# Six-axis robot arm for 3D printing concrete

**Who needs it, and why**
Precast workshops want to print hollow walls without formwork. They need a floor-mounted robot arm that lays two-component mortar and carries other tools between print jobs.

**Work**
- Lay a bead 25 mm wide and 5 mm high at 180 mm/s, with the nozzle plumb.
- Print from floor level to 2.0 m high, 2.1 m out from the arm's upright axis, through a full turn (±180°).
- Carry 40 kg, centred up to 150 mm ahead of the tool face and 150 mm off its axis.
- Reach 2,550 mm to the wrist's centre.
- Turn at 150°/s or more on the three main axes and 200°/s on the wrist axes.
- Return to a point within 0.5 mm.

**Mortar**
- Accelerated mortar sets fast: at most 10 s from mixing to nozzle exit.
- A blocked nozzle raises the line to 20 bar.
- Daily cleaning must not call for a new tool calibration.

**Fits**
- Tool face ISO 9409-1-100-6-M8.
- Mortar hose DN20, 30 mm outside; water hose 16 mm; accelerator hose 8 mm.
- Separate control cabinet with 400 V drives, 24 V and 48 V supplies.
- Bolted to a concrete floor. Fixed parts within 1.0 x 1.0 m; total mass at most 1,100 kg.

**Surroundings and safety**
- Cement dust and daily hosing: IP65.
- All axes hold when the drives lose power; any one can be released by hand to free a person.
- Axis positions survive 3 years switched off in total.
- The arm's wiring can be renewed with the arm standing.

**Volume**
- 60 a year.

## Design

## From bead and payload to load cases

The bead needs 25 x 5 x 180 = 22.5 ml/s of mortar. The structure is governed by the 40 kg tool with the arm stretched level. The print height governs where the shoulder stands.

## Decisions

**1. A jointed arm on a raised stand.** A gantry would have to surround the wall, and cannot keep to 1.0 x 1.0 m of floor. The arm has links of 1,095 and 1,270 mm, the second set 175 mm above the elbow. With the shoulder 175 mm ahead of the upright axis, the reach is 175 + 1,095 + 1,282 = 2,552 mm.

The nozzle's tip hangs 592 mm below the wrist's centre and 251 mm ahead of it. At 2.0 m print height, an arm standing on the floor, its shoulder at 495 mm, would reach only 1.55 m. Raised by 780 mm it reaches 2.4 m, and 2.7 m at floor level. The other cure, links 0.3 m longer, would load the shoulder further.

A solid concrete plinth of the stand's size would weigh 0.86 x 0.76 x 0.78 x 2,400 = 1,220 kg, over the whole limit. The stand is therefore a welded S235 box with 12 mm walls. Six M20 anchors hold it. The shoulder's 9,000 N m peak, taken by two of them over 0.65 m, pulls 6.9 kN on each with the arm out sideways. The buyer has yet to confirm that the concrete bears that.

**2. Torque, axis by axis.** The tool's centre lies √(285² + 150²) = 322 mm from the bend axis, so it asks 392 N x 0.322 m = 126 N m there. Link masses are estimates.

| Axis | Needs | Motor, total ratio | Gives, lasting / peak |
|---|---|---|---|
| Swing | to start 770 kg m² | 12 N m, 141 | 1,450 / 4,300 N m |
| Shoulder | 1,060 load + 2,450 own weight | 28 N m, 162 | 3,720 / 9,000 |
| Elbow | 630 + 430 | 12 N m, 141 | 1,450 / 4,000 |
| Roll | 126 | 2.6 N m, 115 | 230 / 500 |
| Bend | 126 | 2.6 N m, 113 | 170 / 340 |
| Flange | 392 x 0.15 = 59 | 2.6 N m, 55 | 80 / 160 |

The swing's peak gives 4,300 / 770 = 5.6 rad/s², so it reaches 175°/s in about 0.55 s. The shoulder has only 6% to spare at full stretch.

**3. Wrist motors at the elbow.** Two 3.8 kg motors out at the wrist would add at least 7.6 x 9.81 x 1.27 = 95 N m at the shoulder, nearly half of what is spare, and take cables through the roll joint. Instead, three motors sit under a hood above the elbow's axis. Two concentric shafts run through the forearm to bevel gears, and spur gears in the wrist's two cheeks carry the drives on. No wire runs inside the forearm or the wrist.

**4. Iron up to the elbow, mostly aluminium beyond.** Base, turning frame and lower arm are ductile iron. Elbow housing, forearm tube and wrist housing are A356, because their weight acts on the longest levers. The small tilting body at the wrist is iron too. The forearm's weakest section, about 104 mm outside and 94 mm bore, sees some 300 N m at rest: 300,000 / 36,700 mm³ = 8 MPa, against some 50 MPa in fatigue.

**5. Spur gears only ahead of reducers.** The hobbed, hardened teeth are not ground, and a pair has 0.16 mm of backlash. On the swing's wheel, of 107.5 mm radius, that would be 4.2 mm at a nozzle 2.8 m out. Behind the 36:1 reducer it becomes 0.12 mm.

**6. A full turn with a hard stop and no slip ring.** A fixed lug would cost at least the stop pin's own width, 10° at 222 mm radius. A dog that swings 24° each way lets the frame reach 181.4°. The pin is 40 mm S235. Peak torque puts 4,300 / 0.222 = 19.4 kN on it round the axis, which makes 21.4 kN square to the slanted dog, 68 mm from the pin's socket: about 232 MPa at its surface. That is just over the 225 MPa yield of S235 bar this thick, but a round section carries 1.7 times its first yield moment before it gives way, so the pin stays practically straight. In a crash it bends and is replaced.

Slip rings would put resolver signals through sliding contacts for a joint that never turns endlessly. The harness instead hangs through the hollow swing reducer and is clamped near the floor. Its free lengths of 1,120 and 1,200 mm take the 180° twist.

**7. Mix at the last moment.** The accelerator enters a stainless chamber of 32 mm bore, where a pinned rotor mixes it in. About 130 ml lies between injector and exit: 130 / 22.5 = 6 s. The exit bore is 12 mm, so mortar leaves at 199 mm/s, close to the head's travel.

The head hangs at 45° to the tool face. At 2.1 m out the wrist then bends 51° at the top of the print and -22° at the floor. With the forearm in the same place, an axial head would need 96° at the top, towards the 120° limit. The trade-off is that bend passes through zero in between, where the roll and flange axes line up. There the controller must turn the head aside about its plumb axis.

**8. Hoses outside, with stored length.** Wrist motion draws up to an estimated 145 mm of conduit. A slider in the boom above the forearm gives 150 mm against a spring of 30 to 210 N. So thin a margin isn't proof: the draw must be worked out over all wrist poses before release. With the hoses on, the controller keeps roll and flange together within one turn.

## Making 60 a year

- **Large housings:** sand castings with cores, at least 1.5° draft and milled or turned seats. This quantity suits patterns rather than metal dies.
- **Stand, shelf, brackets:** cut plate, bent where needed. The stand's top is faced from 50 to 46 mm after welding, so that the arm's seat is flat.
- **Head arm, wrist covers, connector box:** milled from plate.
- **Shafts, sleeves, most head parts:** turned. Bearing journals and hardened seal tracks are ground. Long drive shafts are split into shaft and tube to suit the lathe.
- **Spur gears:** 16MnCr5, hobbed and case-hardened, with ground bores.
- **Nozzle sleeve and tip:** turned acetal. At 20 bar the sleeve's 6 mm wall round its 36 mm thread carries 2 x 36 / 12 = 6 MPa, a tenth of acetal's yield; tightening, the thread's notch and creep have still to be added.
- **Bought:** motors with brakes and resolvers, cycloidal reducers with main bearings, bearings, seals, bevel gears, hose couplings, nozzle clamp.

## Assembly and service

1. Weld, face and anchor the stand.
2. Build base, swing reducer and frame as a unit; bolt it down; add the swing motor.
3. Add shoulder reducer, lower arm and shoulder motor.
4. Build elbow housing, forearm and wrist motors on the bench; join them to the lower arm and add the elbow motor.
5. Build the wrist separately. Its keyed stubs slide into the drive tubes, so it comes off whole.
6. Lay the harness with its plugs on, through the stand's 300 x 520 mm hatch and the arm's open hubs. Split bushes and halved covers close round it.
7. Fill with oil, then fit shelf, head and hoses.

For cleaning, the nozzle comes off at one clamp and the rotor unscrews.

## Check against the brief

- **Print zone:** met; 2.4 m out at 2.0 m height, 2.7 m at the floor.
- **Full turn:** the joint meets it, with its stop at 181.4°. The outer hoses trail on the floor, so they need a guide that keeps them off the print, and printing through the full turn is to be tested.
- **40 kg:** met by calculation at five drives. The shoulder's 6% is less than the doubt in the estimated link masses, so these must be worked out before that drive is tested, and its reducer, and if need be its motor, enlarged if they use up the 6%. The reducers' main bearings and the bend reducer's dimensions must be confirmed with their suppliers.
- **Reach:** met, 2,552 mm.
- **Speed:** the gearing allows 175°/s on the main axes and 250, 250 and 360°/s at the wrist, with no motor above 4,800 rpm. Raising 40 kg at full stretch at 150°/s takes 3,510 x 2.62 = 9.2 kW, above the shoulder motor's 6 kW rating. That rating is for lasting work, and a quarter turn takes 0.6 s; the motor must then give 3,510 / 162 = 22 N m plus losses, against 9,000 / 162 = 56 N m at its peak. That peak falls off at high speed, so the supplier must confirm the torque at 4,050 rpm. Speed under full load is to be tested.
- **0.5 mm return:** to be tested.
- **Bead:** flow and exit speed fit; to be tested with mortar.
- **10 s limit:** about 6 s on average; mortar that lingers at the walls is to be tested.
- **20 bar:** to be tested; the pressure seal is rated 25 bar.
- **Cleaning without calibration:** to be tested; dowels locate the chamber and the head's joints. The nozzle, taken off daily, is centred only by its clamp and a rubber gasket; that joint needs a metal pilot.
- **Interfaces:** met for the tool face, the mortar hose and the cabinet's supplies. Missed for the water and accelerator hoses: their end fittings, which the model lacks, can be chosen only once the buyer has named the hoses' bores and materials.
- **Floor space:** met; 860 x 760 mm, with sockets 434 mm behind the axis.
- **Mass:** met by estimate, 952 kg.
- **IP65:** to be tested; the foam strip at the hood's mouth is the weak place, to be replaced by a moulded seal if it leaks.
- **Holding and release:** a brake on every axis motor, torque to be confirmed. A released shoulder or elbow falls, so the arm must be propped or slung first. The release buttons need 24 V, and on the cabinet's supply alone a trapped person might have to wait for the mains. Every arm is therefore delivered with a 24 V, 7 Ah battery, wired in the cabinet to feed the buttons even with the main switch off. The shoulder's brake takes the most, 0.8 A, so half the charge holds it open for 3.5 / 0.8 = 4 hours. Its charger, and a check at every start that keeps the drives off while it is weak, aren't in the model yet. Release with the mains off is to be tested on each cabinet before delivery.
- **Position memory:** met by calculation; 2.4 Ah / 0.07 mA = 3.9 years, which covers self-discharge of about 1% a year.
- **Wiring renewal:** met by the split bushes and the hatch; time to be tested.

The raised stand also costs travel: over a corner of its top, or over the connector box, the lower arm touches at about 132° of shoulder angle, short of the joint's own 150°. The controller therefore halts the shoulder at 120°, which also leaves room for the floor cables' plugs. With a brake released or the controller at fault, nothing prevents the blow: the frame's stop ribs must move so that the dampers act first. Printing loses nothing by it: the bead at the floor, 2.7 m out, tilts the lower arm furthest, to 107°.

design.py (build123d, millimetres) builds the pieces and their assembly, and ends with product, the parts list, where each made piece names the folder of its shop programs. Its other words: bodies: what moves as one, the first standing still; joins: how the copies of a body hold; joints: a tree, each at 0 in the pose drawn; stops: copies that meet at the end of a range; couples: gears, screws, belts and cables; followers: pushed along until they touch; springs: their two ends; cables: drawn only; order: each copy with the way it comes from, and how far; show: about six seconds of the product at work; stands: false if it is held, hung or bolted down; mounted: what a wall, door or bench holds; pushed: stays until it is moved on; yearly: how many are made in a year; spec: the ratings, loads, sizes and flows of such a product; drives: what moves each axis; tools: tool points with their payload; harnesses: wires and cables with their ends, holds and runs, cut to length; tolerances: datums, sizes and fits that matter, by piece. Part 1 of 6:

FILE: design.py
"""Six-axis arm (40 kg, 2.55 m) on a pedestal, with a two-component mortar print head.

Each link has its own frame on its axis: x forward, y to the robot's left, z up with the lower arm upright.
Round pieces are built along z, at the stations of the stack that they belong to.
"""
import math
from bisect import bisect
from collections import namedtuple
from functools import cache
from itertools import accumulate

from build123d import *


# ---------------------------------------------------------------- axes and pose
PEDESTAL_H = 780
SHOULDER_X, SHOULDER_Z = 175, 495
ARM_L, ELBOW_RISE, FOREARM_L, FLANGE_X = 1095, 175, 1270, 135
SWING, SHOULDER, ELBOW, ROLL = -27, 31, 7, -45
HEAD_SLANT = 45
# The arm's own ranges, but for the shoulder's 120: there the controller halts it, as the lower arm meets the pedestal or the connector box from about 132 on. The dampers would stop it at 150.
RANGES = {"swing": (-180, 180), "shoulder": (-90, 120), "elbow": (-180, 75), "roll": (-400, 400), "bend": (-125, 120), "twist": (-400, 400)}

# ---------------------------------------------------------------- shop sizes
DRAFT = 1.5
LEAD = 0.5  # lead-in chamfer
TIGHT, PLAY, WIDE_PLAY = 0.02, 0.04, 0.18  # on the diameter: press fits, pilots, large pilots that centre no gear and no motor's shaft
PITCH = {3: 0.5, 4: 0.7, 5: 0.8, 6: 1, 8: 1.25, 10: 1.5, 12: 1.75, 16: 2, 20: 2.5}
CLEARANCE = {3: 3.4, 4: 4.5, 5: 5.5, 6: 6.6, 8: 9, 10: 11, 12: 13.5, 16: 18, 20: 24}
HEAD_D = {3: 5.5, 4: 7, 5: 8.5, 6: 10, 8: 13, 10: 16, 12: 18, 16: 24, 20: 30}  # ISO 4762
HEX_KEY = {3: 2.5, 4: 3, 5: 4, 6: 5, 8: 6, 10: 8, 12: 10, 16: 14, 20: 17}
KEY_W, KEY_L, KEY_SUNK = 4, 10, 2.5  # DIN 6885 A
KEY_PROUD = {4: 1.5, 5: 2, 6: 2.5, 10: 3}
CLIP_T, CLIP_GROOVE = 1, (11.5, 1.1)  # DIN 471 for a shaft of 12
CLINCH_NUT_HOLE, CLINCH_POST_HOLE = 8.7, 5.4


def ring_grip(d):
    return 0.01 if d < 60 else TIGHT


class Bearing(namedtuple("Bearing", "bore outside width")):
    """Both rings are pressed lightly: on a journal k5, into a seat N6. This takes up the normal clearance, so those on the fast shafts are C3."""
    journal = property(lambda b: b.bore + ring_grip(b.bore))
    seat = property(lambda b: b.outside - ring_grip(b.outside))


# ---------------------------------------------------------------- pedestal
TOP_L, TOP_W, TOP_PLATE = 860, 760, 50
TOP_T = TOP_PLATE - 4  # faced after welding, so that the robot's seat is flat within 0.2
SOLE_T = 25
COLUMN_W, COLUMN_T = 550, 12
COLUMN_H = PEDESTAL_H - TOP_T - SOLE_T
# The harness hangs down through the top, and is clamped to a web on the swing's axis, so that a metre of it takes the twist. It is laid through a hatch
TOP_OPENING, HATCH, HATCH_LAP, WEB_L, WEB_H = 380, (300, 520, 40, COLUMN_W / 2, COLUMN_H / 2), 24, 480, 135

# ---------------------------------------------------------------- base
SKIRT_Z, BASE_TOP, BASE_CEILING, BASE_WALL = 4, 115, 90, 11
SKIRT = [(0, SKIRT_Z), (456, SKIRT_Z), (438, 86, -24), (384, BASE_TOP), (0, BASE_TOP)]
SKIRT_ROOM = [(0, -8), (436, -8), (410, BASE_CEILING, -18), (0, BASE_CEILING)]
FOOT_T, FOOT_DOWEL_D, FOOT_DOWEL_L, FOOT_DOWELS = 30, 16, 40, [(-197, -204), (-197, 204)]
FOOT_DOWEL_HOLE, FOOT_SLOT_RUN = FOOT_DOWEL_D + TIGHT, 2  # the base slips over one dowel with a hole, and over the other with a slot that points at the first
FRONT_FOOT = [(246, 52, 30), (150, 85, 30), (150, -85, 30), (246, -52, 30)]
REAR_FOOT = [(-172, 226, 30), (-222, 182, 30), (-165, 90, 30), (-80, 165, 30)]
BUTTRESS, BUTTRESS_TOP = [(222, 10, 14), (206, 10, 14), (206, -10, 14), (222, -10, 14)], 140
BOX_BACK, BOX_HALF, BOX_TOP, BOX_END_WALL = -355, 130, 148, 20
CONNECTOR_BOX, CONNECTOR_DEPTH, CONNECTOR_ROOM, CONNECTOR_WALL = (250, 134, 10), 51, (214, 96, 11), 12
BOARD_COVER, BOARD_OPENING = (128, 100, 8), (100, 72, 11)
BOX_FLOOR, BULKHEAD, BULKHEAD_T, BASE_ENTRY_D = 14, (128, 76, 20), 22, 44
POWER_SOCKET, POWER_OPENING, SIGNAL_SOCKET, BATTERY = (-52, -22), (84, 32, 6), (82, -22), (28, -24)
BRAKE_BOARD, BRAKE_BOARD_Y, BUTTON_PITCH, BUTTON_D, WELL_D, WELL_DEPTH = (150, 40, 2), 24, 18, 12, 16, 7
RESOLVER_BOARD, BOARD_T, STANDOFF_H = (92, 64, 6), 1.6, 10
PLATE_T, BRACKET_T = 3, 4
GASKET_T, GASKET_SHEET = 1, 1.2  # squeezed, and free
DOG_X, DOG_Z, DOG_T, DOG_REACH, DOG_W, DOG_PAD = -318, 151, 15, 115, 28, (116, 172, 16, -278)
DOG_SWING, DOG_REST, DOG_PIN_D, DOG_PIN_SUNK, DOG_BOSS_D = 24, 84, 20, 35, 48
DOG_PINS = [tuple(Vector(DOG_X, 0) + Vector(DOG_REST, side * (DOG_W + DOG_PIN_D) / 2).rotate(Axis.Z, side * DOG_SWING))[:2] for side in (-1, 1)]

# ---------------------------------------------------------------- turning frame
DRUM_D, DRUM_Z, DECK_Z, GEAR_OPENING = 360, 162, 297, 230
DRUM_ROOM = [(0, 194), (338, 194, -10), (338, 281, -8), (0, 281)]
DRUM_RIB, DRUM_RIBS_AT = [(132, 0, 15), (DRUM_D / 2, 0, 15)], (0, -30)  # they carry the upright's sides down to the carrier, between its bolts
MOTOR_1_X, MOTOR_1_Z, MOTOR_1_PAD = -135, 335, 140
UPRIGHT = [(SHOULDER_X, SHOULDER_Z, 172), (80, 275, 20), (140, 235, 24), (218, 262, 26)]
UPRIGHT_ROOM = [(SHOULDER_X, SHOULDER_Z, 158), (98, 330, 20), (236, 320, 20)]
UPRIGHT_FACE, MOTOR_2_Y, MOTOR_2_PAD = 14, 18, 250
SHOULDER_RIB = [(120, 0, 6), (164, 0, 6)]
EAR, EYE_D = [(44, 622, 30), (37, 520, 30), (110, 615, 30)], 20
SEAT = 100  # the shoulder's and the elbow's reducer seats lie this far right of the arm's plane
STOP_PIN_X, STOP_PIN_D, STOP_PIN_Z, STOP_BOSS_Z, STOP_BOSS_D, STOP_PIN_SUNK = 222, 40, 154, 228, 68, 60
STOP_BOSS_TOP = STOP_BOSS_Z + STOP_PIN_SUNK + 10
# The dampers strike the flanks of two ribs at the shoulder, and the ends of one at the elbow
SHOULDER_STOPS, ELBOW_STOP, STOP_TOP = [[(178, 271, 22), (177, 315, 22)], [(-21, 386, 22), (18, 408, 22)]], [(165, 57, 20), (122, 130, 20)], 148
CABLE_TUBE_D, CABLE_TUBE_BORE, CABLE_TUBE_FLANGE = 80, 70, 6
DECK_PAD_X, DECK_PAD_Z, CLAMP_SPOT, BRACKET_SPOT = 8, DECK_Z + 2, 22, 50
CABLE_BRACKET_X, CABLE_BRACKET_Y, CABLE_BRACKET_TOP = (-40, 80), 48, 415
RING_LEAD, RING_LEAD_ANGLE = 1.5, 30  # the lead-in of a bore that an O-ring enters
RING_CORD, RING_GROOVE_DEPTH, RING_GROOVE_W = 3, 2.3, 4

# ---------------------------------------------------------------- lower arm: along, across, and to the right of the arm's plane
ARM_PARTING, ARM_WALL = 212, 8
ARM_ROWS = [(z, -half, half, 155, far, n, ARM_PARTING) for z, half, far, n in [
    (-150, 150, 290, 6), (20, 150, 290, 6), (250, 124, 288, 5.5), (450, 119, 283, 5), (620, 111, 278, 5),
    (870, 97, 271, 5), (970, 96, 268, 5.5), (1085, 112, 268, 6), (1207, 112, 268, 6)]]
ARM_ENDS = dict(start=(150, "z"), end=(112, "z"), draft=4)
ARM_FACE, CARRIER_FACE, HUB_FLOOR = 151, 163, 181
Hub = namedtuple("Hub", "z boss opening cover far")
HUBS = Hub(0, 250, 204, 240, 293), Hub(ARM_L, 192, 156, 190, 271)
COVER_SEAM = 0.4  # between the halves of a hub's cover
WINDOWS, WINDOW = (482, 714), (56, 84, 20)
DAMPER_PADS = [(215, 62, 204, 84), (930, 54, 168, 62)]  # along, half the dampers' distance, the pad's width and height
DAMPER_D, DAMPER_H = 50, 17
ARM_BOSS_FAR, ARM_BOSS_T, ARM_CLAMP_X = 285, 28, 18

# ---------------------------------------------------------------- elbow housing
BARREL, BARREL_WALL, BARREL_RIM, BARREL_FLOOR = [(0, 0, 125), (108, -55, 60), (112, 72, 52)], 12, 22, 70
COVER_Y, COVER_TOP, COVER_WALL, COVER_FLANGE, COVER_BOSSES = 134, 213, 5, 7, [(92, 58), (86, -56)]
TRAY_BACK, TRAY_HALF, TRAY_BOTTOM, TRAY_FLOOR, TRAY_TOP = -178, 131, 72, 86, 132
CASE_BACK, CASE_FRONT, NOSE_END = 100, 225, 353
CASE_ROW = (42, 318, -128, 128, 3.2)
NOSE_ROWS = [(CASE_FRONT, *CASE_ROW), (245, 46, 311, -124, 124, 3), (292, 68, 282, -105, 105, 2.3), (330, 88, 262, -87, 87, 2), (NOSE_END, 94, 256, -81, 81, 2)]
FOAM_GAP, FOAM_T = 4, 6  # squeezed, and free
HOOD_Z, HOOD_MOUTH, HOOD_WALL, HOOD_FLANGE = TRAY_TOP + GASKET_T, CASE_BACK - FOAM_GAP, 5, 7
HOOD_ROWS = [(x, -half, half, HOOD_Z - 90, top, 3.8, HOOD_Z) for x, half, top in [(-166, 115, 312), (-40, 117, 318), (CASE_BACK, 117, 318)]]
HOOD_ENDS = dict(start=(56, "flat"))
GEAR_ROOM_D, MOTOR_PLATE_X, MOTOR_PLATE_T = 240, 120, 14
MOTOR_PLATE_D, PLATE_SEAT_MOUTH = 236, 138  # the plate's O-ring passes the plugs' holes free, and seals in this narrower bore
ROLL_MOTOR_AT, WRIST_MOTORS_AT, WINDOW_GAP = 78, (180, -24), 3  # degrees round the roll axis, and the room round each flange
STRUT_Y, ENTRY_X, ENTRY, GROMMET_D = 132, 172, (30, -22), 44

# ---------------------------------------------------------------- forearm, from the elbow's axis
TUBE_START, TUBE_END, TUBE_FLANGE = 355, 990, 14
TUBE_BORE, TUBE_PILOT, GUIDE_X, GUIDE_W = 88, 94, 944, 12
TUBE_OUTSIDE = [(152, TUBE_START, 1), (152, TUBE_START + 22), (114, 420, -60), (104, TUBE_END - TUBE_FLANGE, -4), (148, TUBE_END - TUBE_FLANGE, 1), (148, TUBE_END, 1)]
SPINDLE_START, SPINDLE_FLANGE, SPINDLE_D, SPINDLE_BORE = 241, 343, 98, 66
ROLL_BEARING, ROLL_BEARING_X, ROLL_SEAL = Bearing(100, 125, 13), 304, (105, 125, 12)
TAIL_BEARING_X, TWIST_WHEEL_X, BEND_WHEEL_X, ROLL_WHEEL_X, WHEEL_W = 124, 137, 152, 167, 12
ROLL_INPUT_X, ROLL_INPUT_D, ROLL_INPUT_BORE = ROLL_WHEEL_X + WHEEL_W, 64, 39
ROLL_CARRIER_BORE = 48  # it lets a tubular anvil onto the input's end, and covers the rim of the spindle's seal
BEND_SHAFT_SEAL, TWIST_SHAFT_SEAL = (38, 50, 7), (20, 26, 4)

# ---------------------------------------------------------------- wrist, from its centre
WRIST_BACK = TUBE_END - FOREARM_L
CHEEK_R, CHEEK_HALF, CHEEK_BACK, CHEEK_RIM = 72, 60, -236, 13.5
FORK_GAP, CHEEK_FLOOR, CHEEK_FACE, WRIST_COVER_T, WRIST_COVER_RIM = 52, 66, 100, 10, 4
WRIST_NECK = [(148, -250, -30), (84, -195), (0, -195)]
CROTCH = [(-152, 76), (-88, 22)]
TILT_D, TILT_HUB_D, TILT_SIDE, TILT_FRONT = 98, 88, 50, 78
APEX_X = -150  # where the drive shafts' bevels meet the cross shafts
BEVEL_BACK, HUB_NOSE, HUB_TOP, GEAR_PLANE, GEAR_W = 38, 40, 76, 85, 11  # stations along a cross shaft
HUB_D, HUB_FLANGE_D, SLEEVE_END, BEND_STUB_END, TWIST_STUB_END, SOCKET_L = 66, 88, 140, 172, 205, 28
BEND_STUB_SEAL, TWIST_STUB_SEAL, CENTRE_SEAL = (30, 42, 7), (12, 21, 4), (12, 24, 7)
OIL_WAY_X, OIL_WAY_D, TILT_ROOM_D = -205, 12, 46
FLANGE_D, FLANGE_RECESS, FLANGE_CIRCLE, FLANGE_BACK = 125, 63, 100, 113  # ISO 9409-1-100-6-M8

# ---------------------------------------------------------------- drives
# A robot maker orders these in versions of its own; they follow catalogue frames and ratings, but no one part number
Motor = namedtuple("Motor", "body corner length flange flange_t pilot circle screw shaft shaft_l key")
MAIN_MOTOR = Motor(115, 24, 235, 130, 14, 110, 145, 8, 22, 58, 6)
SHOULDER_MOTOR = Motor(170, 33, 228, 180, 18, 130, 215, 12, 32, 60, 10)
WRIST_MOTOR = Motor(80, 24, 150, 80, 10, 70, 90, 5, 16, 45, 5)
ROLL_MOTOR = WRIST_MOTOR._replace(shaft_l=55)
MOTOR_COLLAR, SHAFT_CAP_D, SHAFT_CAP_H = 6, 26, 5
Reducer = namedtuple("Reducer", "body flange back seat flange_t front carrier face")
SWING_REDUCER = Reducer(320, 370, 62, BASE_TOP, 22, 156, 290, 168)
SHOULDER_REDUCER = Reducer(255, 305, 32, SEAT, 24, 146, 220, CARRIER_FACE)
ELBOW_REDUCER = Reducer(196, 238, 59, SEAT, 20, 146, 170, CARRIER_FACE)
ROLL_REDUCER = Reducer(150, 181, 186, 199, 18, 238, 126, 244)
BEND_REDUCER = Reducer(92, 115, 53, CHEEK_FLOOR, 18, 84, 76, 40)  # its pin ring lies in the flange, and its carrier's screws pass the discs inside the carrier's posts
BEND_CASE_SUNK, BEND_CARRIER_SUNK = 6, 9
TWIST_REDUCER = Reducer(72, 98, 64, TILT_FRONT, 16, 111, 62, 116)
WIDE_PILOTS = SWING_REDUCER.body, SHOULDER_REDUCER.carrier, ELBOW_REDUCER.body, ELBOW_REDUCER.carrier, ROLL_REDUCER.carrier
ELBOW_MOTOR_SEAT = 36
Pair = namedtuple("Pair", "module pinion wheel")
SWING_GEARS, ROLL_GEARS, WRIST_GEARS, CHEEK_GEARS = Pair(2.5, 22, 86), Pair(1.5, 21, 67), Pair(1.5, 42, 46), Pair(1.5, 42, 58)
BEVEL_MODULE, BEND_BEVEL_TEETH, TWIST_BEVEL_TEETH, BACKLASH = 2, 30, 18, 0.08
RATIOS = {"swing": 36, "shoulder": 162, "elbow": 141, "roll": 36, "bend": 103, "twist": 50}  # of the bought reducers
CENTRE_GEAR_Z, CENTRE_GEAR_W = 252, 22
B6001, B6002, B6801, B6903 = Bearing(12, 28, 8), Bearing(15, 32, 9), Bearing(12, 21, 5), Bearing(17, 30, 7)
B6806, B6807, B6808 = Bearing(30, 42, 7), Bearing(35, 47, 7), Bearing(40, 52, 7)

# ---------------------------------------------------------------- equipment on the elbow
SHELF_Z, SHELF_BACK, SHELF_FRONT, SHELF_SKIRT, STRUT_T = 357, -186, 295, 36, 5
BOOM_W, BOOM_Y, BOOM_Z, BOOM_END = 70, -87, 313, 555
SADDLE_CENTRE, SADDLE_R, SADDLE_ARC, SADDLE_HALF, SADDLE_LEG_Y = (-75, 330), 245, (55, 99), 65, 42
BOX_X, BOX_Y, BOX_Z = 400, 70, 414
GUSSET_Y, GUSSET_L = -118, 132
# The boom stores the conduit's spare length. The conduit glides through the holder and ends in a slider, in which it is free to turn;
# the wrist draws it out against a spring of 30 to 210 N, and a screw in a slot ends the stroke
CONDUIT_D, CONDUIT_STROKE, HOLDER_BACK, HOLDER_END, HOLDER_BORE = 52, 150, BOOM_END - 32, BOOM_END + 70, 54
SLIDER_W, SLIDER_BACK, SLIDER_FRONT, SLIDER_RIB_D, SLIDER_RIB_T = BOOM_W - 2 * PLATE_T - 1, SHELF_FRONT + 5, SHELF_FRONT + 25, 49, 2.5
SPRING_D, SPRING_WIRE, SPRING_COILS, SPRING_FREE, SPRING_FITTED = 61, 3.6, 7.5, 228, HOLDER_BACK - SLIDER_FRONT

# ---------------------------------------------------------------- print head, from the flange's centre with z plumb
ADAPTER_FLANGE, ADAPTER_L, DISC_D, DISC_T, HEAD_ARM_T, STAY_T = 12, 41, 112, 12, 40, 6
NOZZLE_X, NOZZLE_TIP, SLEEVE_BOTTOM, SLEEVE_TOP, CHAMBER_BOTTOM, CHAMBER_TOP, LANTERN_TOP, MIXER_TOP = 156, -497, -450, -363, -239, -139, -88, 87
CHAMBER_D, CHAMBER_BORE, CHAMBER_FLAT = 68, 32, 29
FERRULE_Z, FERRULE_D, FERRULE_RIM, FERRULE_ANGLE = -254, 50.5, 2.85, 20  # clamp coupling DIN 32676 DN32
BEAD_CIRCLE, BEAD_W, BEAD_DEPTH = 43.5, 3, 1.6  # the groove in each ferrule for its gasket's bead
FERRULE_GAP, CLAMP_GASKET_T = 1.5, 2  # the gasket's web squeezed, and free
NOZZLE_D, NOZZLE_BORE = 42, 28
INLET_D, INLET_Z, INLET_START, INLET_X, INLET_BEND, INLET_TOP = 25, -196, 36, 60, 50, 0
INJECTOR_Z = -208

# ================================================================ frames
RIGHT, AHEAD, FLIP = Location(Plane.XZ), Location(Plane.YZ), Rot(180, 0, 0)  # z to the right, z forward, z reversed
LEFT = RIGHT * FLIP


def point(frame, x=0, y=0, z=0):
    return [round(v, 3) for v in (frame * Pos(x, y, z)).position]


def way(frame, x=0, y=0, z=1):
    return [round(v, 7) for v in ((frame * Pos(x, y, z)).position - frame.position).normalized()]


def spin(angle):
    return Rot(0, 0, angle)


def centres(pair):
    return pair.module * (pair.pinion + pair.wheel) / 2


def meshed(pair, toward, wheel_turn=0):
    """Where a pinion stands, with its teeth in mesh, beside a wheel on the z axis."""
    return spin(toward) * Pos(centres(pair), 0, 0) * spin(180 + (180 + (toward - wheel_turn) * pair.wheel) / pair.pinion)


dip, roll = math.radians(SHOULDER + ELBOW), math.radians(ROLL)
BEND = math.degrees(math.asin(math.sin(math.radians(HEAD_SLANT)) / math.hypot(math.sin(dip), math.cos(dip) * math.cos(roll))) - math.atan2(math.tan(dip), math.cos(roll)))
FRAME = Pos(0, 0, PEDESTAL_H) * spin(180)
BASE = FRAME * spin(-SWING)
FLOOR = BASE * Pos(0, 0, -PEDESTAL_H)
ARM = FRAME * Pos(SHOULDER_X, 0, SHOULDER_Z) * Rot(0, SHOULDER, 0)
HOUSING = ARM * Pos(0, 0, ARM_L) * Rot(0, ELBOW, 0)
WRIST = HOUSING * Pos(FOREARM_L, 0, ELBOW_RISE) * Rot(ROLL, 0, 0)
TILT = WRIST * Rot(0, BEND, 0)
HEAD = Location(Plane(point(TILT, FLANGE_X), (*way(TILT, 1, 0, 0)[:2], 0), (0, 0, 1)))
SLANT = Rot(0, HEAD_SLANT, 0) * Pos(-FLANGE_X, 0, 0) * AHEAD  # the flange's stack in the head's frame
FLANGE = HEAD * SLANT

SHOULDER_AXIS = Pos(SHOULDER_X, 0, SHOULDER_Z) * RIGHT  # in the turning frame
ELBOW_AXIS = Pos(0, 0, ARM_L) * RIGHT  # in the lower arm
ROLL_AXIS = Pos(0, 0, ELBOW_RISE) * AHEAD  # in the elbow housing
GEARBOX = HOUSING * ROLL_AXIS
FOREARM = GEARBOX * spin(ROLL)
SHAFTS = FOREARM * spin(90)
INPUT_AXIS = Pos(APEX_X, 0, 0) * AHEAD * FLIP  # in the wrist, from the bevels' apex backward
STUBS = WRIST * INPUT_AXIS * spin(-90)
HUB_PLACES = [Pos(APEX_X, 0, 0) * RIGHT, Pos(APEX_X, 0, 0) * LEFT, LEFT]  # in the wrist
CROSS_SHAFTS = [*(WRIST * p for p in HUB_PLACES), TILT * AHEAD * spin(90 + BEND)]
IDLER_PLACES = [Pos(APEX_X / 2, 0, 0) * side for side in (RIGHT, LEFT)]
PEDESTAL_WALLS = [FLOOR * spin(90 * k) * Pos(-COLUMN_W / 2, COLUMN_W / 2, SOLE_T) * RIGHT for k in range(-1, 3)]  # the last has the hatch
REAR_WALL = Location(Plane((BOX_BACK, 0, 76), (0, -1, 0), (-1, 0, 0)))  # in the base
SIDE_WALL = Pos(-276, -BOX_HALF - 2, 88) * RIGHT
BASE_ENTRY = Pos(-230, 0, 48) * AHEAD * FLIP
BASE_BUSHES = [Pos(0, y, 0) * BASE_ENTRY for y in (30, -30)]  # for the frame's motors, and for the rest
CONNECTORS = BASE * REAR_WALL
CONNECTOR_FLOOR = CONNECTOR_DEPTH - CONNECTOR_WALL
BRAKE_BOARD_SEAT = Pos(0, BRAKE_BOARD_Y, CONNECTOR_FLOOR - STANDOFF_H - BOARD_T)  # in the connector box
RESOLVER_BOARD_SEAT = Pos(0, 0, GASKET_T - STANDOFF_H) * FLIP  # on its cover
BUTTONS = [((k - 3) * BUTTON_PITCH, 8) for k in range(7)]  # on the brake board: one for each axis, and one that enables them
NOZZLE = HEAD * Pos(NOZZLE_X, 0, 0)
INLET_AXIS = Pos(0, 0, INLET_Z) * Rot(0, 45, 0)  # in the mixing chamber
INJECTOR_AXIS = Pos(0, 0, INJECTOR_Z) * AHEAD

SWING_MOTOR_SEAT = Pos(MOTOR_1_X, 0, MOTOR_1_Z) * spin(90) * FLIP
SHOULDER_MOTOR_SEAT = SHOULDER_AXIS * Pos(0, 0, -MOTOR_2_Y) * spin(180)
ROLL_MOTOR_SEAT = spin(ROLL_MOTOR_AT) * Pos(centres(ROLL_GEARS), 0, MOTOR_PLATE_X) * spin(-90)
WRIST_MOTOR_SEATS = [spin(toward) * Pos(centres(WRIST_GEARS), 0, MOTOR_PLATE_X) * spin(180) for toward in WRIST_MOTORS_AT]
SWING_PINION = FRAME * meshed(SWING_GEARS, 180)
ROLL_PINION = GEARBOX * meshed(ROLL_GEARS, ROLL_MOTOR_AT, ROLL)
BEND_PINION, TWIST_PINION = (GEARBOX * meshed(WRIST_GEARS, toward, ROLL + 90) for toward in WRIST_MOTORS_AT)
WRIST_PINIONS = BEND_PINION * Pos(0, 0, TWIST_WHEEL_X + BEND_WHEEL_X + WHEEL_W) * FLIP, TWIST_PINION
SWING_ROTOR, ROLL_ROTOR = SWING_PINION * Pos(0, 0, MOTOR_1_Z) * FLIP, ROLL_PINION * Pos(0, 0, MOTOR_PLATE_X)

# Each joint has a drilled mark on both of its links. They stand in line at its zero, where the turn counters are set
MARK_D, MARK_DEPTH, SWING_MARK = 6, 1.5, spin(110)
ZERO_MARKS = {
    "Base": [SWING_MARK * Pos(198, 0, 108.5) * Rot(0, 47, 0)],
    "Frame": [SWING_MARK * Pos(DRUM_D / 2, 0, DRUM_Z + 8) * AHEAD, Pos(SHOULDER_X, -80, SHOULDER_Z + 170)],
    "Lower arm": [Pos(0, -ARM_FACE, z) * LEFT for z in (182, 950)],
    "Elbow housing": [Pos(0, -80, -123) * FLIP],
    "Nose": [Pos(0, 83, 345) * Rot(-75, 0, 0)],
    "Forearm tube": [Pos(0, TUBE_OUTSIDE[0][0] / 2, TUBE_START + 8) * LEFT],
    "Wrist housing": [Pos(0, 58, 70.5)],
    "Tilting body": [Pos(0, 42, 43), Pos(70, 0, TILT_D / 2)],
    "Tool flange": [Pos(0, FLANGE_D / 2, 124) * LEFT],
}


# ================================================================ screwed joints
# Cap screws are of class 12.9. Screws, studs and nuts go in with thread locker, which also seals the holes that are tapped through; earth studs go in dry.
class Screws(namedtuple("Screws", "name frame size length grip places through", defaults=[0])):
    """Like screws. Each place lies on the tapped face, with z toward the head; grip is what the screw clamps, and through the wall that is tapped right through."""

    def at(self, place):
        return self._replace(places=[place * p for p in self.places])

    def only(self, start, stop=None):
        return self._replace(places=self.places[start:stop])

    @property
    def thread(self):
        return self.through or math.ceil(self.length - self.grip + 1.5 * PITCH[self.size])

    @property
    def drilled(self):
        return self.through or self.thread + math.ceil(2 * PITCH[self.size])

    @property
    def core(self):
        return round(self.size - PITCH[self.size], 1)


def ring(count, circle, z, start=0.5):
    return [spin(360 * (k + start) / count) * Pos(circle / 2, 0, z) for k in range(count)]


def grid(xs, ys, z=0):
    return [Pos(x, y, z) for x in xs for y in ys]


def under(places):
    return [p * FLIP for p in places]


def both(half, middle=0):
    return middle - half, middle + half


def motor_bolts(motor):
    return under(ring(4, motor.circle, 0))


ANCHORS = Screws("Floor anchor", FLOOR, 20, 25, SOLE_T, grid(both(370), (-325, 0, 325)))
HATCH_SCREWS = Screws("Hatch screw", PEDESTAL_WALLS[-1], 6, 12, PLATE_T, under(grid(both((HATCH[0] + HATCH_LAP) / 2, HATCH[3]), (HATCH[4], *both(220, HATCH[4])))), COLUMN_T)
WEB_CLAMPS = Screws("Harness clamp", FLOOR * Pos(0, 0, SOLE_T) * RIGHT, 8, 10, 0, [Pos(0, WEB_H - 20, -COLUMN_T / 2) * FLIP, Pos(0, WEB_H - 50, COLUMN_T / 2)], COLUMN_T)
LIFTING_EYES = Screws("Lifting eye", BASE, 16, 27, 0, [spin(a) * Pos(TOP_L / 2, 0, -TOP_T / 2) * AHEAD for a in (0, 180)])
FOOT_BOLTS = Screws("Foot bolt", BASE, 16, 55, FOOT_T, [Pos(x, side * y, 0) for x, y, _ in (FRONT_FOOT[0], *REAR_FOOT[:2]) for side in (1, -1)], TOP_T)
CONNECTOR_SCREWS = Screws("Connector box screw", CONNECTORS, 6, 60, CONNECTOR_DEPTH, grid((-115, 0, 115), both(57)))
SOCKET_SCREWS = Screws("Socket screw", CONNECTORS, 4, 10, 4, grid(both(51.5, POWER_SOCKET[0]), both(16, POWER_SOCKET[1]), CONNECTOR_DEPTH))
BATTERY_SCREWS = Screws("Battery screw", CONNECTORS, 3, 8, 3, under(grid(both(30, BATTERY[0]), [BATTERY[1]], CONNECTOR_FLOOR)))
BRAKE_POSTS = Screws("Standoff", CONNECTORS, 3, 5, 0, under(grid((-69, -27, 27, 69), [BRAKE_BOARD_Y + 14], CONNECTOR_FLOOR) + grid((-69, 0, 69), [BRAKE_BOARD_Y - 14], CONNECTOR_FLOOR)))
BRAKE_BOARD_SCREWS = Screws("Brake board screw", CONNECTORS, 3, 6, BOARD_T, [p * Pos(0, 0, STANDOFF_H) for p in BRAKE_POSTS.places])
RESOLVER_POSTS = under(grid(both(41), both(27), GASKET_T))
RESOLVER_BOARD_SCREWS = Screws("Resolver board screw", BASE * SIDE_WALL, 3, 6, BOARD_T, [p * Pos(0, 0, STANDOFF_H) for p in RESOLVER_POSTS])
BOARD_COVER_SCREWS = Screws("Board cover screw", BASE * SIDE_WALL, 5, 12, BRACKET_T + GASKET_T, grid(both(55), both(41)))
DOG_PIVOT = Screws("Dog pivot", BASE, 10, 16, 0, [Pos(DOG_X, 0, DOG_Z)], 27)
BASE_EARTH = Screws("Earth stud", BASE, 5, 6, 0, [BASE_ENTRY * Pos(0, -28)])
DRAIN_L, DRAIN_HOLE = 72, 20
SWING_DRAIN = Screws("Drain pipe", BASE, 12, 10, 0, [Pos(0, -SWING_REDUCER.body / 2 + 1, 73) * RIGHT], 12)

SWING_CASE_BOLTS = Screws("Swing case bolt", BASE, 12, 40, SWING_REDUCER.flange_t, ring(16, 344, BASE_TOP), BASE_TOP - BASE_CEILING)
SWING_CARRIER_BOLTS = Screws("Swing carrier bolt", FRAME, 12, 110, 92, under(ring(12, 260, SWING_REDUCER.face)), 26)
CABLE_TUBE_SCREWS = Screws("Cable tube screw", FRAME, 5, 16, CABLE_TUBE_FLANGE, under(ring(3, 96, SWING_REDUCER.back, 0)))
CENTRE_GEAR_SCREWS = Screws("Centre gear screw", FRAME, 6, 25, 15, ring(6, 120, CENTRE_GEAR_Z))
SWING_MOTOR_BOLTS = Screws("Swing motor bolt", FRAME * SWING_MOTOR_SEAT, 8, 30, MAIN_MOTOR.flange_t, motor_bolts(MAIN_MOTOR))
SWING_PINION_Z, SWING_WASHER = CENTRE_GEAR_Z - 2, (8.4, 32, 3)
SWING_PINION_SCREW = Screws("Swing pinion screw", SWING_ROTOR, 8, 45, MOTOR_1_Z - MAIN_MOTOR.shaft_l - SWING_PINION_Z + SWING_WASHER[2], [Pos(0, 0, MAIN_MOTOR.shaft_l)])
STOP_SET_SCREW = Screws("Stop set screw", FRAME, 6, 16, 0, [Pos(STOP_PIN_X + STOP_BOSS_D / 2, 0, STOP_BOSS_Z + 45) * AHEAD], 16)
BRACKET_X = MOTOR_1_X - MOTOR_1_PAD / 2 - 2
BRACKET_SCREWS = Screws("Coupling bracket screw", FRAME, 6, 12, BRACKET_T, [Pos(BRACKET_X, y, 250) * AHEAD * FLIP for y in both(16)])
AIR_COUPLING_SCREWS = Screws("Air coupling screw", FRAME, 5, 12, BRACKET_T, [Pos(-272, y, 306) * AHEAD * FLIP for y in both(14)])
FRAME_CLAMP = Screws("Harness clamp", FRAME, 8, 10, 0, [Pos(DECK_PAD_X, -161, DECK_PAD_Z)])
CABLE_BRACKET_SCREWS = Screws("Cable bracket screw", FRAME, 6, 12, BRACKET_T, grid([DECK_PAD_X], (66, 100), DECK_PAD_Z))
BRANCH_CLAMP = Screws("Branch clamp", FRAME, 8, 10, BRACKET_T, [Pos(-10, CABLE_BRACKET_Y + BRACKET_T, CABLE_BRACKET_TOP - 18) * RIGHT])
FRAME_PLUGS = Screws("Oil plug", FRAME, 12, 10, 0, [*(Pos(15, DRUM_D / 2 + 4, z) * LEFT for z in (216, 252)), *(Pos(SHOULDER_X + 12, MOTOR_2_Y, z) * LEFT for z in both(107, SHOULDER_Z))], 19)
SWING_FILLER = Screws("Oil plug", FRAME, 12, 10, 0, [Pos(MOTOR_1_X, MOTOR_1_PAD / 2 + 4, 312) * LEFT], 27)
SWING_LEVEL = Screws("Taper plug", FRAME, 12, 9, -0.5, [spin(-115) * Pos(DRUM_D / 2, 0, CENTRE_GEAR_Z + 16) * AHEAD], 13)  # filled to its lip, the oil covers half the teeth

SHOULDER_CASE_BOLTS = Screws("Shoulder case bolt", FRAME * SHOULDER_AXIS, 12, 40, SHOULDER_REDUCER.flange_t, ring(16, 280, SEAT))
SHOULDER_HUB_BOLTS = Screws("Shoulder hub bolt", ARM * RIGHT, 16, 40, HUB_FLOOR - CARRIER_FACE, ring(12, 170, CARRIER_FACE))
SHOULDER_MOTOR_BOLTS = Screws("Shoulder motor bolt", FRAME * SHOULDER_MOTOR_SEAT, 12, 35, SHOULDER_MOTOR.flange_t, motor_bolts(SHOULDER_MOTOR), 19)
HUB_COVER_SCREWS = Screws("Hub cover screw", ARM * RIGHT, 5, 12, PLATE_T, [Pos(0, h.z, 0) * p for h in HUBS for p in ring(6, h.cover - 18, h.far)])
DAMPERS = Screws("Damper", ARM * RIGHT, 20, 25, 0, under([Pos(x, z, ARM_FACE) for z, half, *_ in DAMPER_PADS for x in both(half)]), 26)
ARM_CLAMPS = Screws("Conduit clamp", ARM * RIGHT, 8, 10, 0, grid([ARM_CLAMP_X], WINDOWS, ARM_BOSS_FAR), ARM_BOSS_T)
ARM_EARTH = Screws("Earth stud", ARM * RIGHT, 5, 6, 0, [Pos(0, ARM_L + 42, HUB_FLOOR)])

ELBOW_CASE_BOLTS = Screws("Elbow case bolt", HOUSING * RIGHT, 10, 40, ELBOW_REDUCER.flange_t, ring(16, 218, SEAT))
OPEN_BOLT_HOLES = [RIGHT * p for p in ELBOW_CASE_BOLTS.places if p.position.X > 80]  # drilled right through, for the fixture's screws
ELBOW_HUB_BOLTS = Screws("Elbow hub bolt", ARM * ELBOW_AXIS, 12, 35, HUB_FLOOR - CARRIER_FACE, ring(12, 130, CARRIER_FACE))
ELBOW_MOTOR_BOLTS = Screws("Elbow motor bolt", HOUSING * RIGHT, 8, 30, MAIN_MOTOR.flange_t, [Pos(0, 0, ELBOW_MOTOR_SEAT) * p for p in motor_bolts(MAIN_MOTOR)])
SIDE_COVER_SCREWS = Screws("Motor cover screw", HOUSING * RIGHT, 5, 16, COVER_FLANGE + GASKET_T, under(
    [Pos(x, y, -COVER_Y) * spin(a) * Pos(r - 11, 0, 0) for (x, y, r), angles in zip(BARREL, ((95, 150, 205, 260), (280, 355), (45,))) for a in angles]))
HOOD_SCREWS = Screws("Hood screw", HOUSING, 5, 16, HOOD_FLANGE + GASKET_T, [*grid((-105, 60), both(123.5), TRAY_TOP), Pos(-172, 0, TRAY_TOP)])
MOTOR_PLATE_SCREWS = Screws("Motor plate screw", GEARBOX, 8, 30, MOTOR_PLATE_T, [spin(a) * Pos(106, 0, MOTOR_PLATE_X) for off in (51, 147) for a in both(off, ROLL_MOTOR_AT)], MOTOR_PLATE_X - CASE_BACK)
# All three motors unscrew from behind, under the hood, and come out with their pinions on.
ROLL_MOTOR_SCREWS = Screws("Roll motor screw", GEARBOX, 5, 20, ROLL_MOTOR.flange_t, [ROLL_MOTOR_SEAT * p for p in motor_bolts(ROLL_MOTOR)], MOTOR_PLATE_T)
TAIL_CAP_SCREWS = Screws("Tail cap screw", GEARBOX, 4, 16, 8, under(ring(4, 40, MOTOR_PLATE_X)), MOTOR_PLATE_T)
WRIST_MOTOR_SCREWS = Screws("Wrist motor screw", GEARBOX, 5, 20, WRIST_MOTOR.flange_t, [seat * p for seat in WRIST_MOTOR_SEATS for p in motor_bolts(WRIST_MOTOR)], MOTOR_PLATE_T)
NOSE_BOLTS = Screws("Nose bolt", GEARBOX, 10, 30, 14, [p for start in (0.4, 0.6) for p in ring(4, 261, CASE_FRONT, start)])
END_WASHER, END_GAP = (5.3, 20, 1.5), 1  # a shaft ends this far short of its washer
ROLL_PINION_SCREW = Screws("Roll pinion screw", ROLL_ROTOR, 5, 12, END_WASHER[2] + END_GAP, [Pos(0, 0, ROLL_MOTOR.shaft_l)])
TAIL_SCREW = Screws("Tail screw", SHAFTS, 5, 10, END_WASHER[2] + END_GAP, under([Pos(0, 0, TAIL_BEARING_X + END_GAP)]))
WRIST_SET_SCREW = Screws("Wrist set screw", TWIST_PINION, 5, 6, -1, [spin(180) * Pos(15, 0, BEND_WHEEL_X + 5) * AHEAD], 9)
HOUSING_PLUG = Screws("Oil plug", HOUSING, 12, 10, 0, [Pos(190, STRUT_Y, 165) * LEFT], 15)
HOUSING_DRAIN = Screws("Taper plug", HOUSING, 12, 9, -0.5, under([Pos(200, 0, CASE_ROW[0])]), 14)
LOOP_BRACKET_SCREWS = Screws("Loop bracket screw", HOUSING, 6, 16, 6, [Pos(ENTRY_X, -48, z) * AHEAD for z in (-32, -2)], 22)
LOOP_CLAMP = Screws("Harness clamp", HOUSING, 8, 10, 0, [Pos(290, -48, 30)], LOOP_BRACKET_SCREWS.grip)
HOUSING_POST = Screws("Tie post", HOUSING, 8, 10, 0, [Pos(-97, -16, TRAY_FLOOR)])

SPINDLE_BOLTS = Screws("Spindle bolt", FOREARM, 8, 25, TUBE_START - SPINDLE_FLANGE, under(ring(10, 124, TUBE_START)))
ROLL_CASE_BOLTS = Screws("Roll case bolt", GEARBOX, 8, 30, ROLL_REDUCER.flange_t, under(ring(12, 166, ROLL_REDUCER.seat + ROLL_REDUCER.flange_t)))
ROLL_CARRIER_BOLTS = Screws("Roll carrier bolt", FOREARM, 8, 60, 46, under(ring(10, 83, SPINDLE_START)))
ROLL_WHEEL_BOLTS = Screws("Roll wheel bolt", FOREARM, 4, 16, 7, under(ring(6, 53, ROLL_INPUT_X)))
WRIST_BOLTS = Screws("Wrist bolt", FOREARM, 8, 30, TUBE_FLANGE, under(ring(8, 128, TUBE_END)))
SLEEVE_SCREWS = Screws("Sleeve screw", WRIST * INPUT_AXIS, 4, 16, 6, ring(4, 77, APEX_X - WRIST_BACK))
HUB_SCREWS = Screws("Bearing hub screw", WRIST, 5, 20, HUB_TOP - CHEEK_FLOOR, [hub * p for hub in HUB_PLACES for p in ring(4, 77, CHEEK_FLOOR)])
BEND_CASE_SCREWS = Screws("Bend case screw", WRIST * RIGHT, 5, 25, BEND_REDUCER.flange_t - BEND_CASE_SUNK, ring(8, 103, CHEEK_FLOOR), CHEEK_FLOOR - FORK_GAP)
BEND_CARRIER_SCREWS = Screws("Bend carrier screw", TILT * RIGHT, 6, 45, BEND_REDUCER.front - BEND_REDUCER.face - BEND_CARRIER_SUNK, ring(8, 56, BEND_REDUCER.face))
TWIST_CASE_SCREWS = Screws("Twist case screw", TILT * AHEAD, 5, 25, TWIST_REDUCER.flange_t, ring(8, 85, TILT_FRONT))
FLANGE_SCREWS = Screws("Flange screw", FLANGE, 6, 16, 6, ring(6, 44, TWIST_REDUCER.face))
WRIST_COVER_HOLES = [*(spin(a) * Pos(CHEEK_R - 8, 0, CHEEK_FACE) for a in (-95, -32, 32, 95)), *grid((-90, -175), both(CHEEK_HALF - 8), CHEEK_FACE), Pos(CHEEK_BACK + 8, 0, CHEEK_FACE)]
WRIST_COVER_SCREWS = Screws("Wrist cover screw", WRIST, 4, 12, WRIST_COVER_RIM + GASKET_T, [side * p for side in (RIGHT, LEFT) for p in WRIST_COVER_HOLES])
WRIST_PLUG = Screws("Taper plug", WRIST, 12, 9, -0.5, [Pos(OIL_WAY_X, 0, CHEEK_FACE + GASKET_T + WRIST_COVER_T)], WRIST_COVER_T)  # one fills, the other drains
TILT_PLUG = Screws("Taper plug", TILT, 12, 9, -0.5, [Pos(4, 0, TILT_D / 2)], 26)

STRUT_FOOT, STRUT_TOPS = [(146, 194), (146, 220)], [(140, 335), (15, 335)]
STRUT_BOLTS = Screws("Strut bolt", HOUSING, 8, 16, STRUT_T, [Pos(x, s * STRUT_Y, z) * side for s, side in ((1, LEFT), (-1, RIGHT)) for x, z in STRUT_FOOT], 26)
SHELF_SCREWS = Screws("Shelf screw", HOUSING, 6, 12, STRUT_T + PLATE_T, [Pos(x, s * (STRUT_Y - PLATE_T), z) * side for s, side in ((1, LEFT), (-1, RIGHT)) for x, z in STRUT_TOPS])
SHELF_CLAMP = Screws("Conduit clamp", HOUSING, 8, 10, PLATE_T, [Pos(-105, -85, SHELF_Z - PLATE_T)])
VALVE_AT, DOSING_AT, BOX_AT = Pos(212, 62, SHELF_Z), Pos(-18, 92, SHELF_Z), Pos(BOX_X, BOX_Y, BOX_Z)
UNIT_FEET = under(grid(both(20), [0]))
EQUIPMENT_SCREWS = Screws("Equipment screw", HOUSING, 5, 12, PLATE_T, [unit * p for unit in (VALVE_AT, DOSING_AT) for p in UNIT_FEET])
BOX_SCREWS = Screws("Junction box screw", HOUSING, 5, 12, BRACKET_T, [BOX_AT * p for p in UNIT_FEET])
REEL_AT = Pos(-148, -35, SHELF_Z - PLATE_T) * FLIP
REEL_SCREWS = Screws("Reel screw", HOUSING, 5, 12, PLATE_T, [REEL_AT * p for p in UNIT_FEET])
BOOM_AXIS = Pos(0, BOOM_Y, BOOM_Z) * AHEAD
BOOM_SLOT, BOOM_SLOT_W = Location(Plane((-BOOM_W / 2, -22, (SLIDER_BACK + SLIDER_FRONT) / 2), (0, 0, 1), (-1, 0, 0))), 9
SLIDER_SCREW = Screws("Slider screw", HOUSING * BOOM_AXIS, 5, 10, 0, [BOOM_SLOT * Pos(0, 0, (SLIDER_W - BOOM_W) / 2)])
SHELF_HOLES = Pos(250, -10, SHELF_Z), BOOM_AXIS * Pos(0, 0, SHELF_FRONT - PLATE_T) * FLIP, Pos(80, -88, SHELF_Z)

HOLDER_SCREWS = Screws("Holder screw", HOUSING * BOOM_AXIS, 6, 10, PLATE_T, [Pos(BOOM_W / 2 - PLATE_T, y, BOOM_END - 18) * AHEAD for y in both(22)])
HOSE_POST = Screws("Tie post", HOUSING * BOOM_AXIS, 8, 10, 0, [Pos(0, 44, BOOM_END + 38) * LEFT])

ADAPTER_END = FLANGE_X + ADAPTER_L
TOOL_BOLTS = Screws("Tool bolt", FLANGE, 8, 25, ADAPTER_FLANGE, ring(6, FLANGE_CIRCLE, FLANGE_X, 0), FLANGE_X - FLANGE_BACK)
DISC_BOLTS = Screws("Head disc bolt", FLANGE, 8, 25, DISC_T, grid(both(28), both(16), ADAPTER_END))
HEAD_ARM_BOLTS = Screws("Head arm bolt", FLANGE, 8, 25, DISC_T, under(grid([0], both(16), ADAPTER_END + DISC_T)))
CHAMBER_SCREWS = Screws("Chamber screw", NOZZLE, 6, 60, 52, [Pos(-CHAMBER_FLAT, y, z) * AHEAD * FLIP for y in both(12) for z in (-186, -210)])
MIXER_SCREWS = Screws("Mixer screw", NOZZLE, 5, 65, LANTERN_TOP - CHAMBER_TOP + 6, ring(4, 52, CHAMBER_TOP))
STAY_SCREWS = Screws("Stay screw", HEAD, 6, 20, STAY_T, [RIGHT * Pos(x, z, HEAD_ARM_T / 2) for x, z in ((90, -75), (93, -35))])
HEAD_CLAMP = Screws("Conduit clamp", HEAD, 8, 10, STAY_T, [RIGHT * Pos(105, 125, HEAD_ARM_T / 2) * spin(-110)])
# Two dowels through the disc locate adapter, disc and arm, and two more the chamber, so that the tool point outlasts each cleaning
DISC_DOWELS, DISC_DOWEL_OUT = grid([0], both(33), ADAPTER_END), 10
CHAMBER_DOWELS, CHAMBER_DOWEL_D, CHAMBER_DOWEL_IN, CHAMBER_DOWEL_OUT = [Pos(-CHAMBER_FLAT, 0, z) * AHEAD for z in (-172, -224)], 6, 10, 6
CLAMP_AXIS, CLAMP_GAP, CLAMP_EAR, CLAMP_EAR_T = NOZZLE * Pos(0, 0, FERRULE_Z - FERRULE_GAP / 2), 2, 38, 9
CLAMP_SCREWS = Screws("Nozzle clamp screw", CLAMP_AXIS, 6, 20, CLAMP_EAR_T + CLAMP_GAP, [spin(a) * Pos(CLAMP_EAR, CLAMP_GAP / 2) * RIGHT for a in (0, 180)], CLAMP_EAR_T)
MIXER_PINS = [Pos(0, 0, -200 - 24 * k) * spin(90 * k) * AHEAD for k in range(6)]


# ================================================================ shapes that several pieces use
def half_section(profile):
    """Half the section of a round piece, from corners (diameter, z); a third number is a chamfer or, if negative, a radius."""
    with BuildSketch() as flat:
        points = [(p[0] / 2, p[1]) for p in profile]
        add(Face(Wire.make_polygon(points)))
        for (r, z), (_, _, *edge) in zip(points, profile):
            if edge:
                corner = flat.vertices().sort_by_distance((r, z, 0))[0]
                chamfer(corner, edge[0]) if edge[0] > 0 else fillet(corner, -edge[0])
    return Plane.XZ * flat.sketch.face()


def spun(profile):
    return Solid.revolve(half_section(profile), 360, Axis.Z)


def rod(d, z0, z1, x=0, y=0):
    return Solid.make_cylinder(d / 2, z1 - z0, Plane((x, y, z0)))


def block(x0, x1, y0, y1, z0, z1):
    return Solid.make_box(x1 - x0, y1 - y0, z1 - z0, Plane((x0, y0, z0)))


def prism(outline, z0, z1):
    return Solid.extrude(Pos(0, 0, z0) * outline, (0, 0, z1 - z0))


def disc(d, x=0, y=0):
    return Face(Wire.make_circle(d / 2, Plane((x, y, 0))))


def pad(w, h, r, x=0, y=0):
    with BuildSketch() as flat:
        with Locations((x, y)):
            RectangleRounded(w, h, r)
    return flat.sketch.face()


def hull(circles, inset=0):
    """The outline of a band round circles (x, y, r), listed anticlockwise."""
    on = lambda c, a: Vector(c[0] + (c[2] - inset) * math.cos(a), c[1] + (c[2] - inset) * math.sin(a))
    pairs = list(zip(circles, [*circles[1:], circles[0]]))
    ways = [math.atan2(b[1] - a[1], b[0] - a[0]) - math.acos((a[2] - b[2]) / math.dist(a[:2], b[:2])) for a, b in pairs]
    edges = []
    for k, (a, b) in enumerate(pairs):
        middle = ways[k - 1] + (ways[k] - ways[k - 1]) % math.tau / 2
        edges += [Edge.make_three_point_arc(on(a, ways[k - 1]), on(a, middle), on(a, ways[k])), Edge.make_line(on(a, ways[k]), on(b, ways[k]))]
    return Face(Wire(edges))


def drafted(outline, *ends, parting=0, draft=DRAFT):
    """An outline drawn from the parting to each of the ends (z, edge radius), with draft."""
    with BuildPart() as lump:
        for z, radius in ends:
            start = Pos(0, 0, parting) * outline
            extrude(start if start.normal_at().Z * (z - parting) > 0 else -start, abs(z - parting), taper=draft)
            if radius:
                fillet(lump.edges().group_by(Axis.Z)[-1 if z > parting else 0], radius)
    return lump.solid()


def loft_section(x, y0, y1, z0, z1, n, mid, slope, side):
    """The outline across X at x: y0 to y1 wide at height mid, z0 to z1 high. n: 2 an ellipse, 3 full, 6 nearly square; (above, below) if they differ. Both halves lean in from mid by slope, the draft."""
    y, half, edges = (y0 + y1) / 2, (y1 - y0) / 2, []
    for high, power in zip((z1 - mid, z0 - mid), n if isinstance(n, tuple) else (n, n)):
        if abs(high) < 1e-6:
            edges.append(Edge.make_line((x, y1, mid), (x, y0, mid)))
            continue
        lean = min(slope * abs(high), 0.6 * half)
        turns = [k * math.pi / 400 for k in range(401)]
        rise = [abs(math.sin(t)) ** (2 / power) if 0 < k < 400 else 0 for k, t in enumerate(turns)]
        fine = [Vector(x, y + (half - lean * r) * math.copysign(abs(math.cos(t)) ** (2 / power), math.cos(t)), mid + high * r) for t, r in zip(turns, rise)]
        run = [0, *accumulate((b - a).length for a, b in zip(fine, fine[1:]))]
        spots = [(bisect(run, s := run[-1] * k / 12) - 1, s) for k in range(1, 12)]
        points = [fine[0], *(fine[i] + (fine[i + 1] - fine[i]) * ((s - run[i]) / (run[i + 1] - run[i])) for i, s in spots), fine[-1]]
        ways = [Vector(0, -lean, way * high).normalized() * (run[-1] / 12) for way in (1, -1)]
        edges.append(Edge.make_spline(points, ways, parameters=list(range(13)), scale=False))
    return Wire([edges[side < 0], Edge.make_line((x, y0, mid), (x, y1, mid))] if side else edges)


def rounded(s, depth, how):
    """Rows that close the end s over depth: a "dome", a barrel about "y" or "z" (which narrows at its tip, for draft), or "flat" with an edge of that radius."""
    x, y0, y1, z0, z1, n, mid = s
    y, out = (y0 + y1) / 2, []
    for f in (0.12, 0.2, 0.3, 0.4, 0.5, 0.6, 0.7, 0.8, 0.87, 0.93, 0.97, 0.99, 1):
        fy, fz = {"dome": (f, f), "y": (1, f), "z": (f, 1 - (1 - f) ** 4 * 1.3), "flat": (1, 1)}[how]
        edge = abs(depth) * (1 - f) * (how == "flat")
        out.append((x + depth * (1 - math.sqrt(1 - f * f)), y + (y0 - y) * fy + edge, y + (y1 - y) * fy - edge, mid + (z0 - mid) * fz + edge, mid + (z1 - mid) * fz - edge, n, mid))
    return out


def even(rows):
    """Rows at even steps, on curves that pass through the given ones and never overshoot them: a loft through uneven sections bulges."""
    flat = [(*r[:5], *(r[5] if isinstance(r[5], tuple) else (r[5], r[5])), r[6]) for r in rows]
    steps = [math.hypot(b[0] - a[0], max(abs(v - u) for u, v in zip(a[1:5], b[1:5]))) for a, b in zip(flat, flat[1:])]
    rates = [[(v - u) / h for u, v in zip(a, b)] for a, b, h in zip(flat, flat[1:], steps)]
    slopes = [rates[0], *([2 * p * q / (p + q) if p * q > 0 else 0 for p, q in zip(a, b)] for a, b in zip(rates, rates[1:])), rates[-1]]
    out, count = [], min(max(round(sum(steps) / 15), 20), 40)
    for i in range(count):
        s, k = i * sum(steps) / (count - 1), 0
        while k < len(steps) - 1 and s > steps[k]:
            s, k = s - steps[k], k + 1
        t, h = s / steps[k], steps[k]
        r = [(1 + 2 * t) * (1 - t) ** 2 * a + t * (1 - t) ** 2 * h * p + t * t * (3 - 2 * t) * b + t * t * (t - 1) * h * q for a, b, p, q in zip(flat[k], flat[k + 1], slopes[k], slopes[k + 1])]
        out.append((*r[:5], (r[5], r[6]), r[7]))
    return out


def laid(rows, wall, start, end, past):
    rows = [(*r[:5], r[5] if len(r) > 5 else 2.5, r[6] if len(r) > 6 else (r[3] + r[4]) / 2) for r in rows]
    if wall:
        slope = lambda k, i: (rows[min(k + 1, len(rows) - 1)][i] - rows[max(k - 1, 0)][i]) / (rows[min(k + 1, len(rows) - 1)][0] - rows[max(k - 1, 0)][0])
        rows = [(r[0], *(r[i] + wall * math.hypot(1, slope(k, i)) * (1 if i % 2 else -1) for i in range(1, 5)), *r[5:]) for k, r in enumerate(rows)]
    for way, how in ((1, start), (-1, end)):
        first, rest = (rows[0], rows[1:]) if way > 0 else (rows[-1], rows[-2::-1])
        first = (first[0] + way * (wall if how else -past * bool(wall)), *first[1:])
        rows = ((rounded(first, way * max(how[0] - wall, 1), how[1]) if how else [first]) + rest)[::way]
    return even(rows)
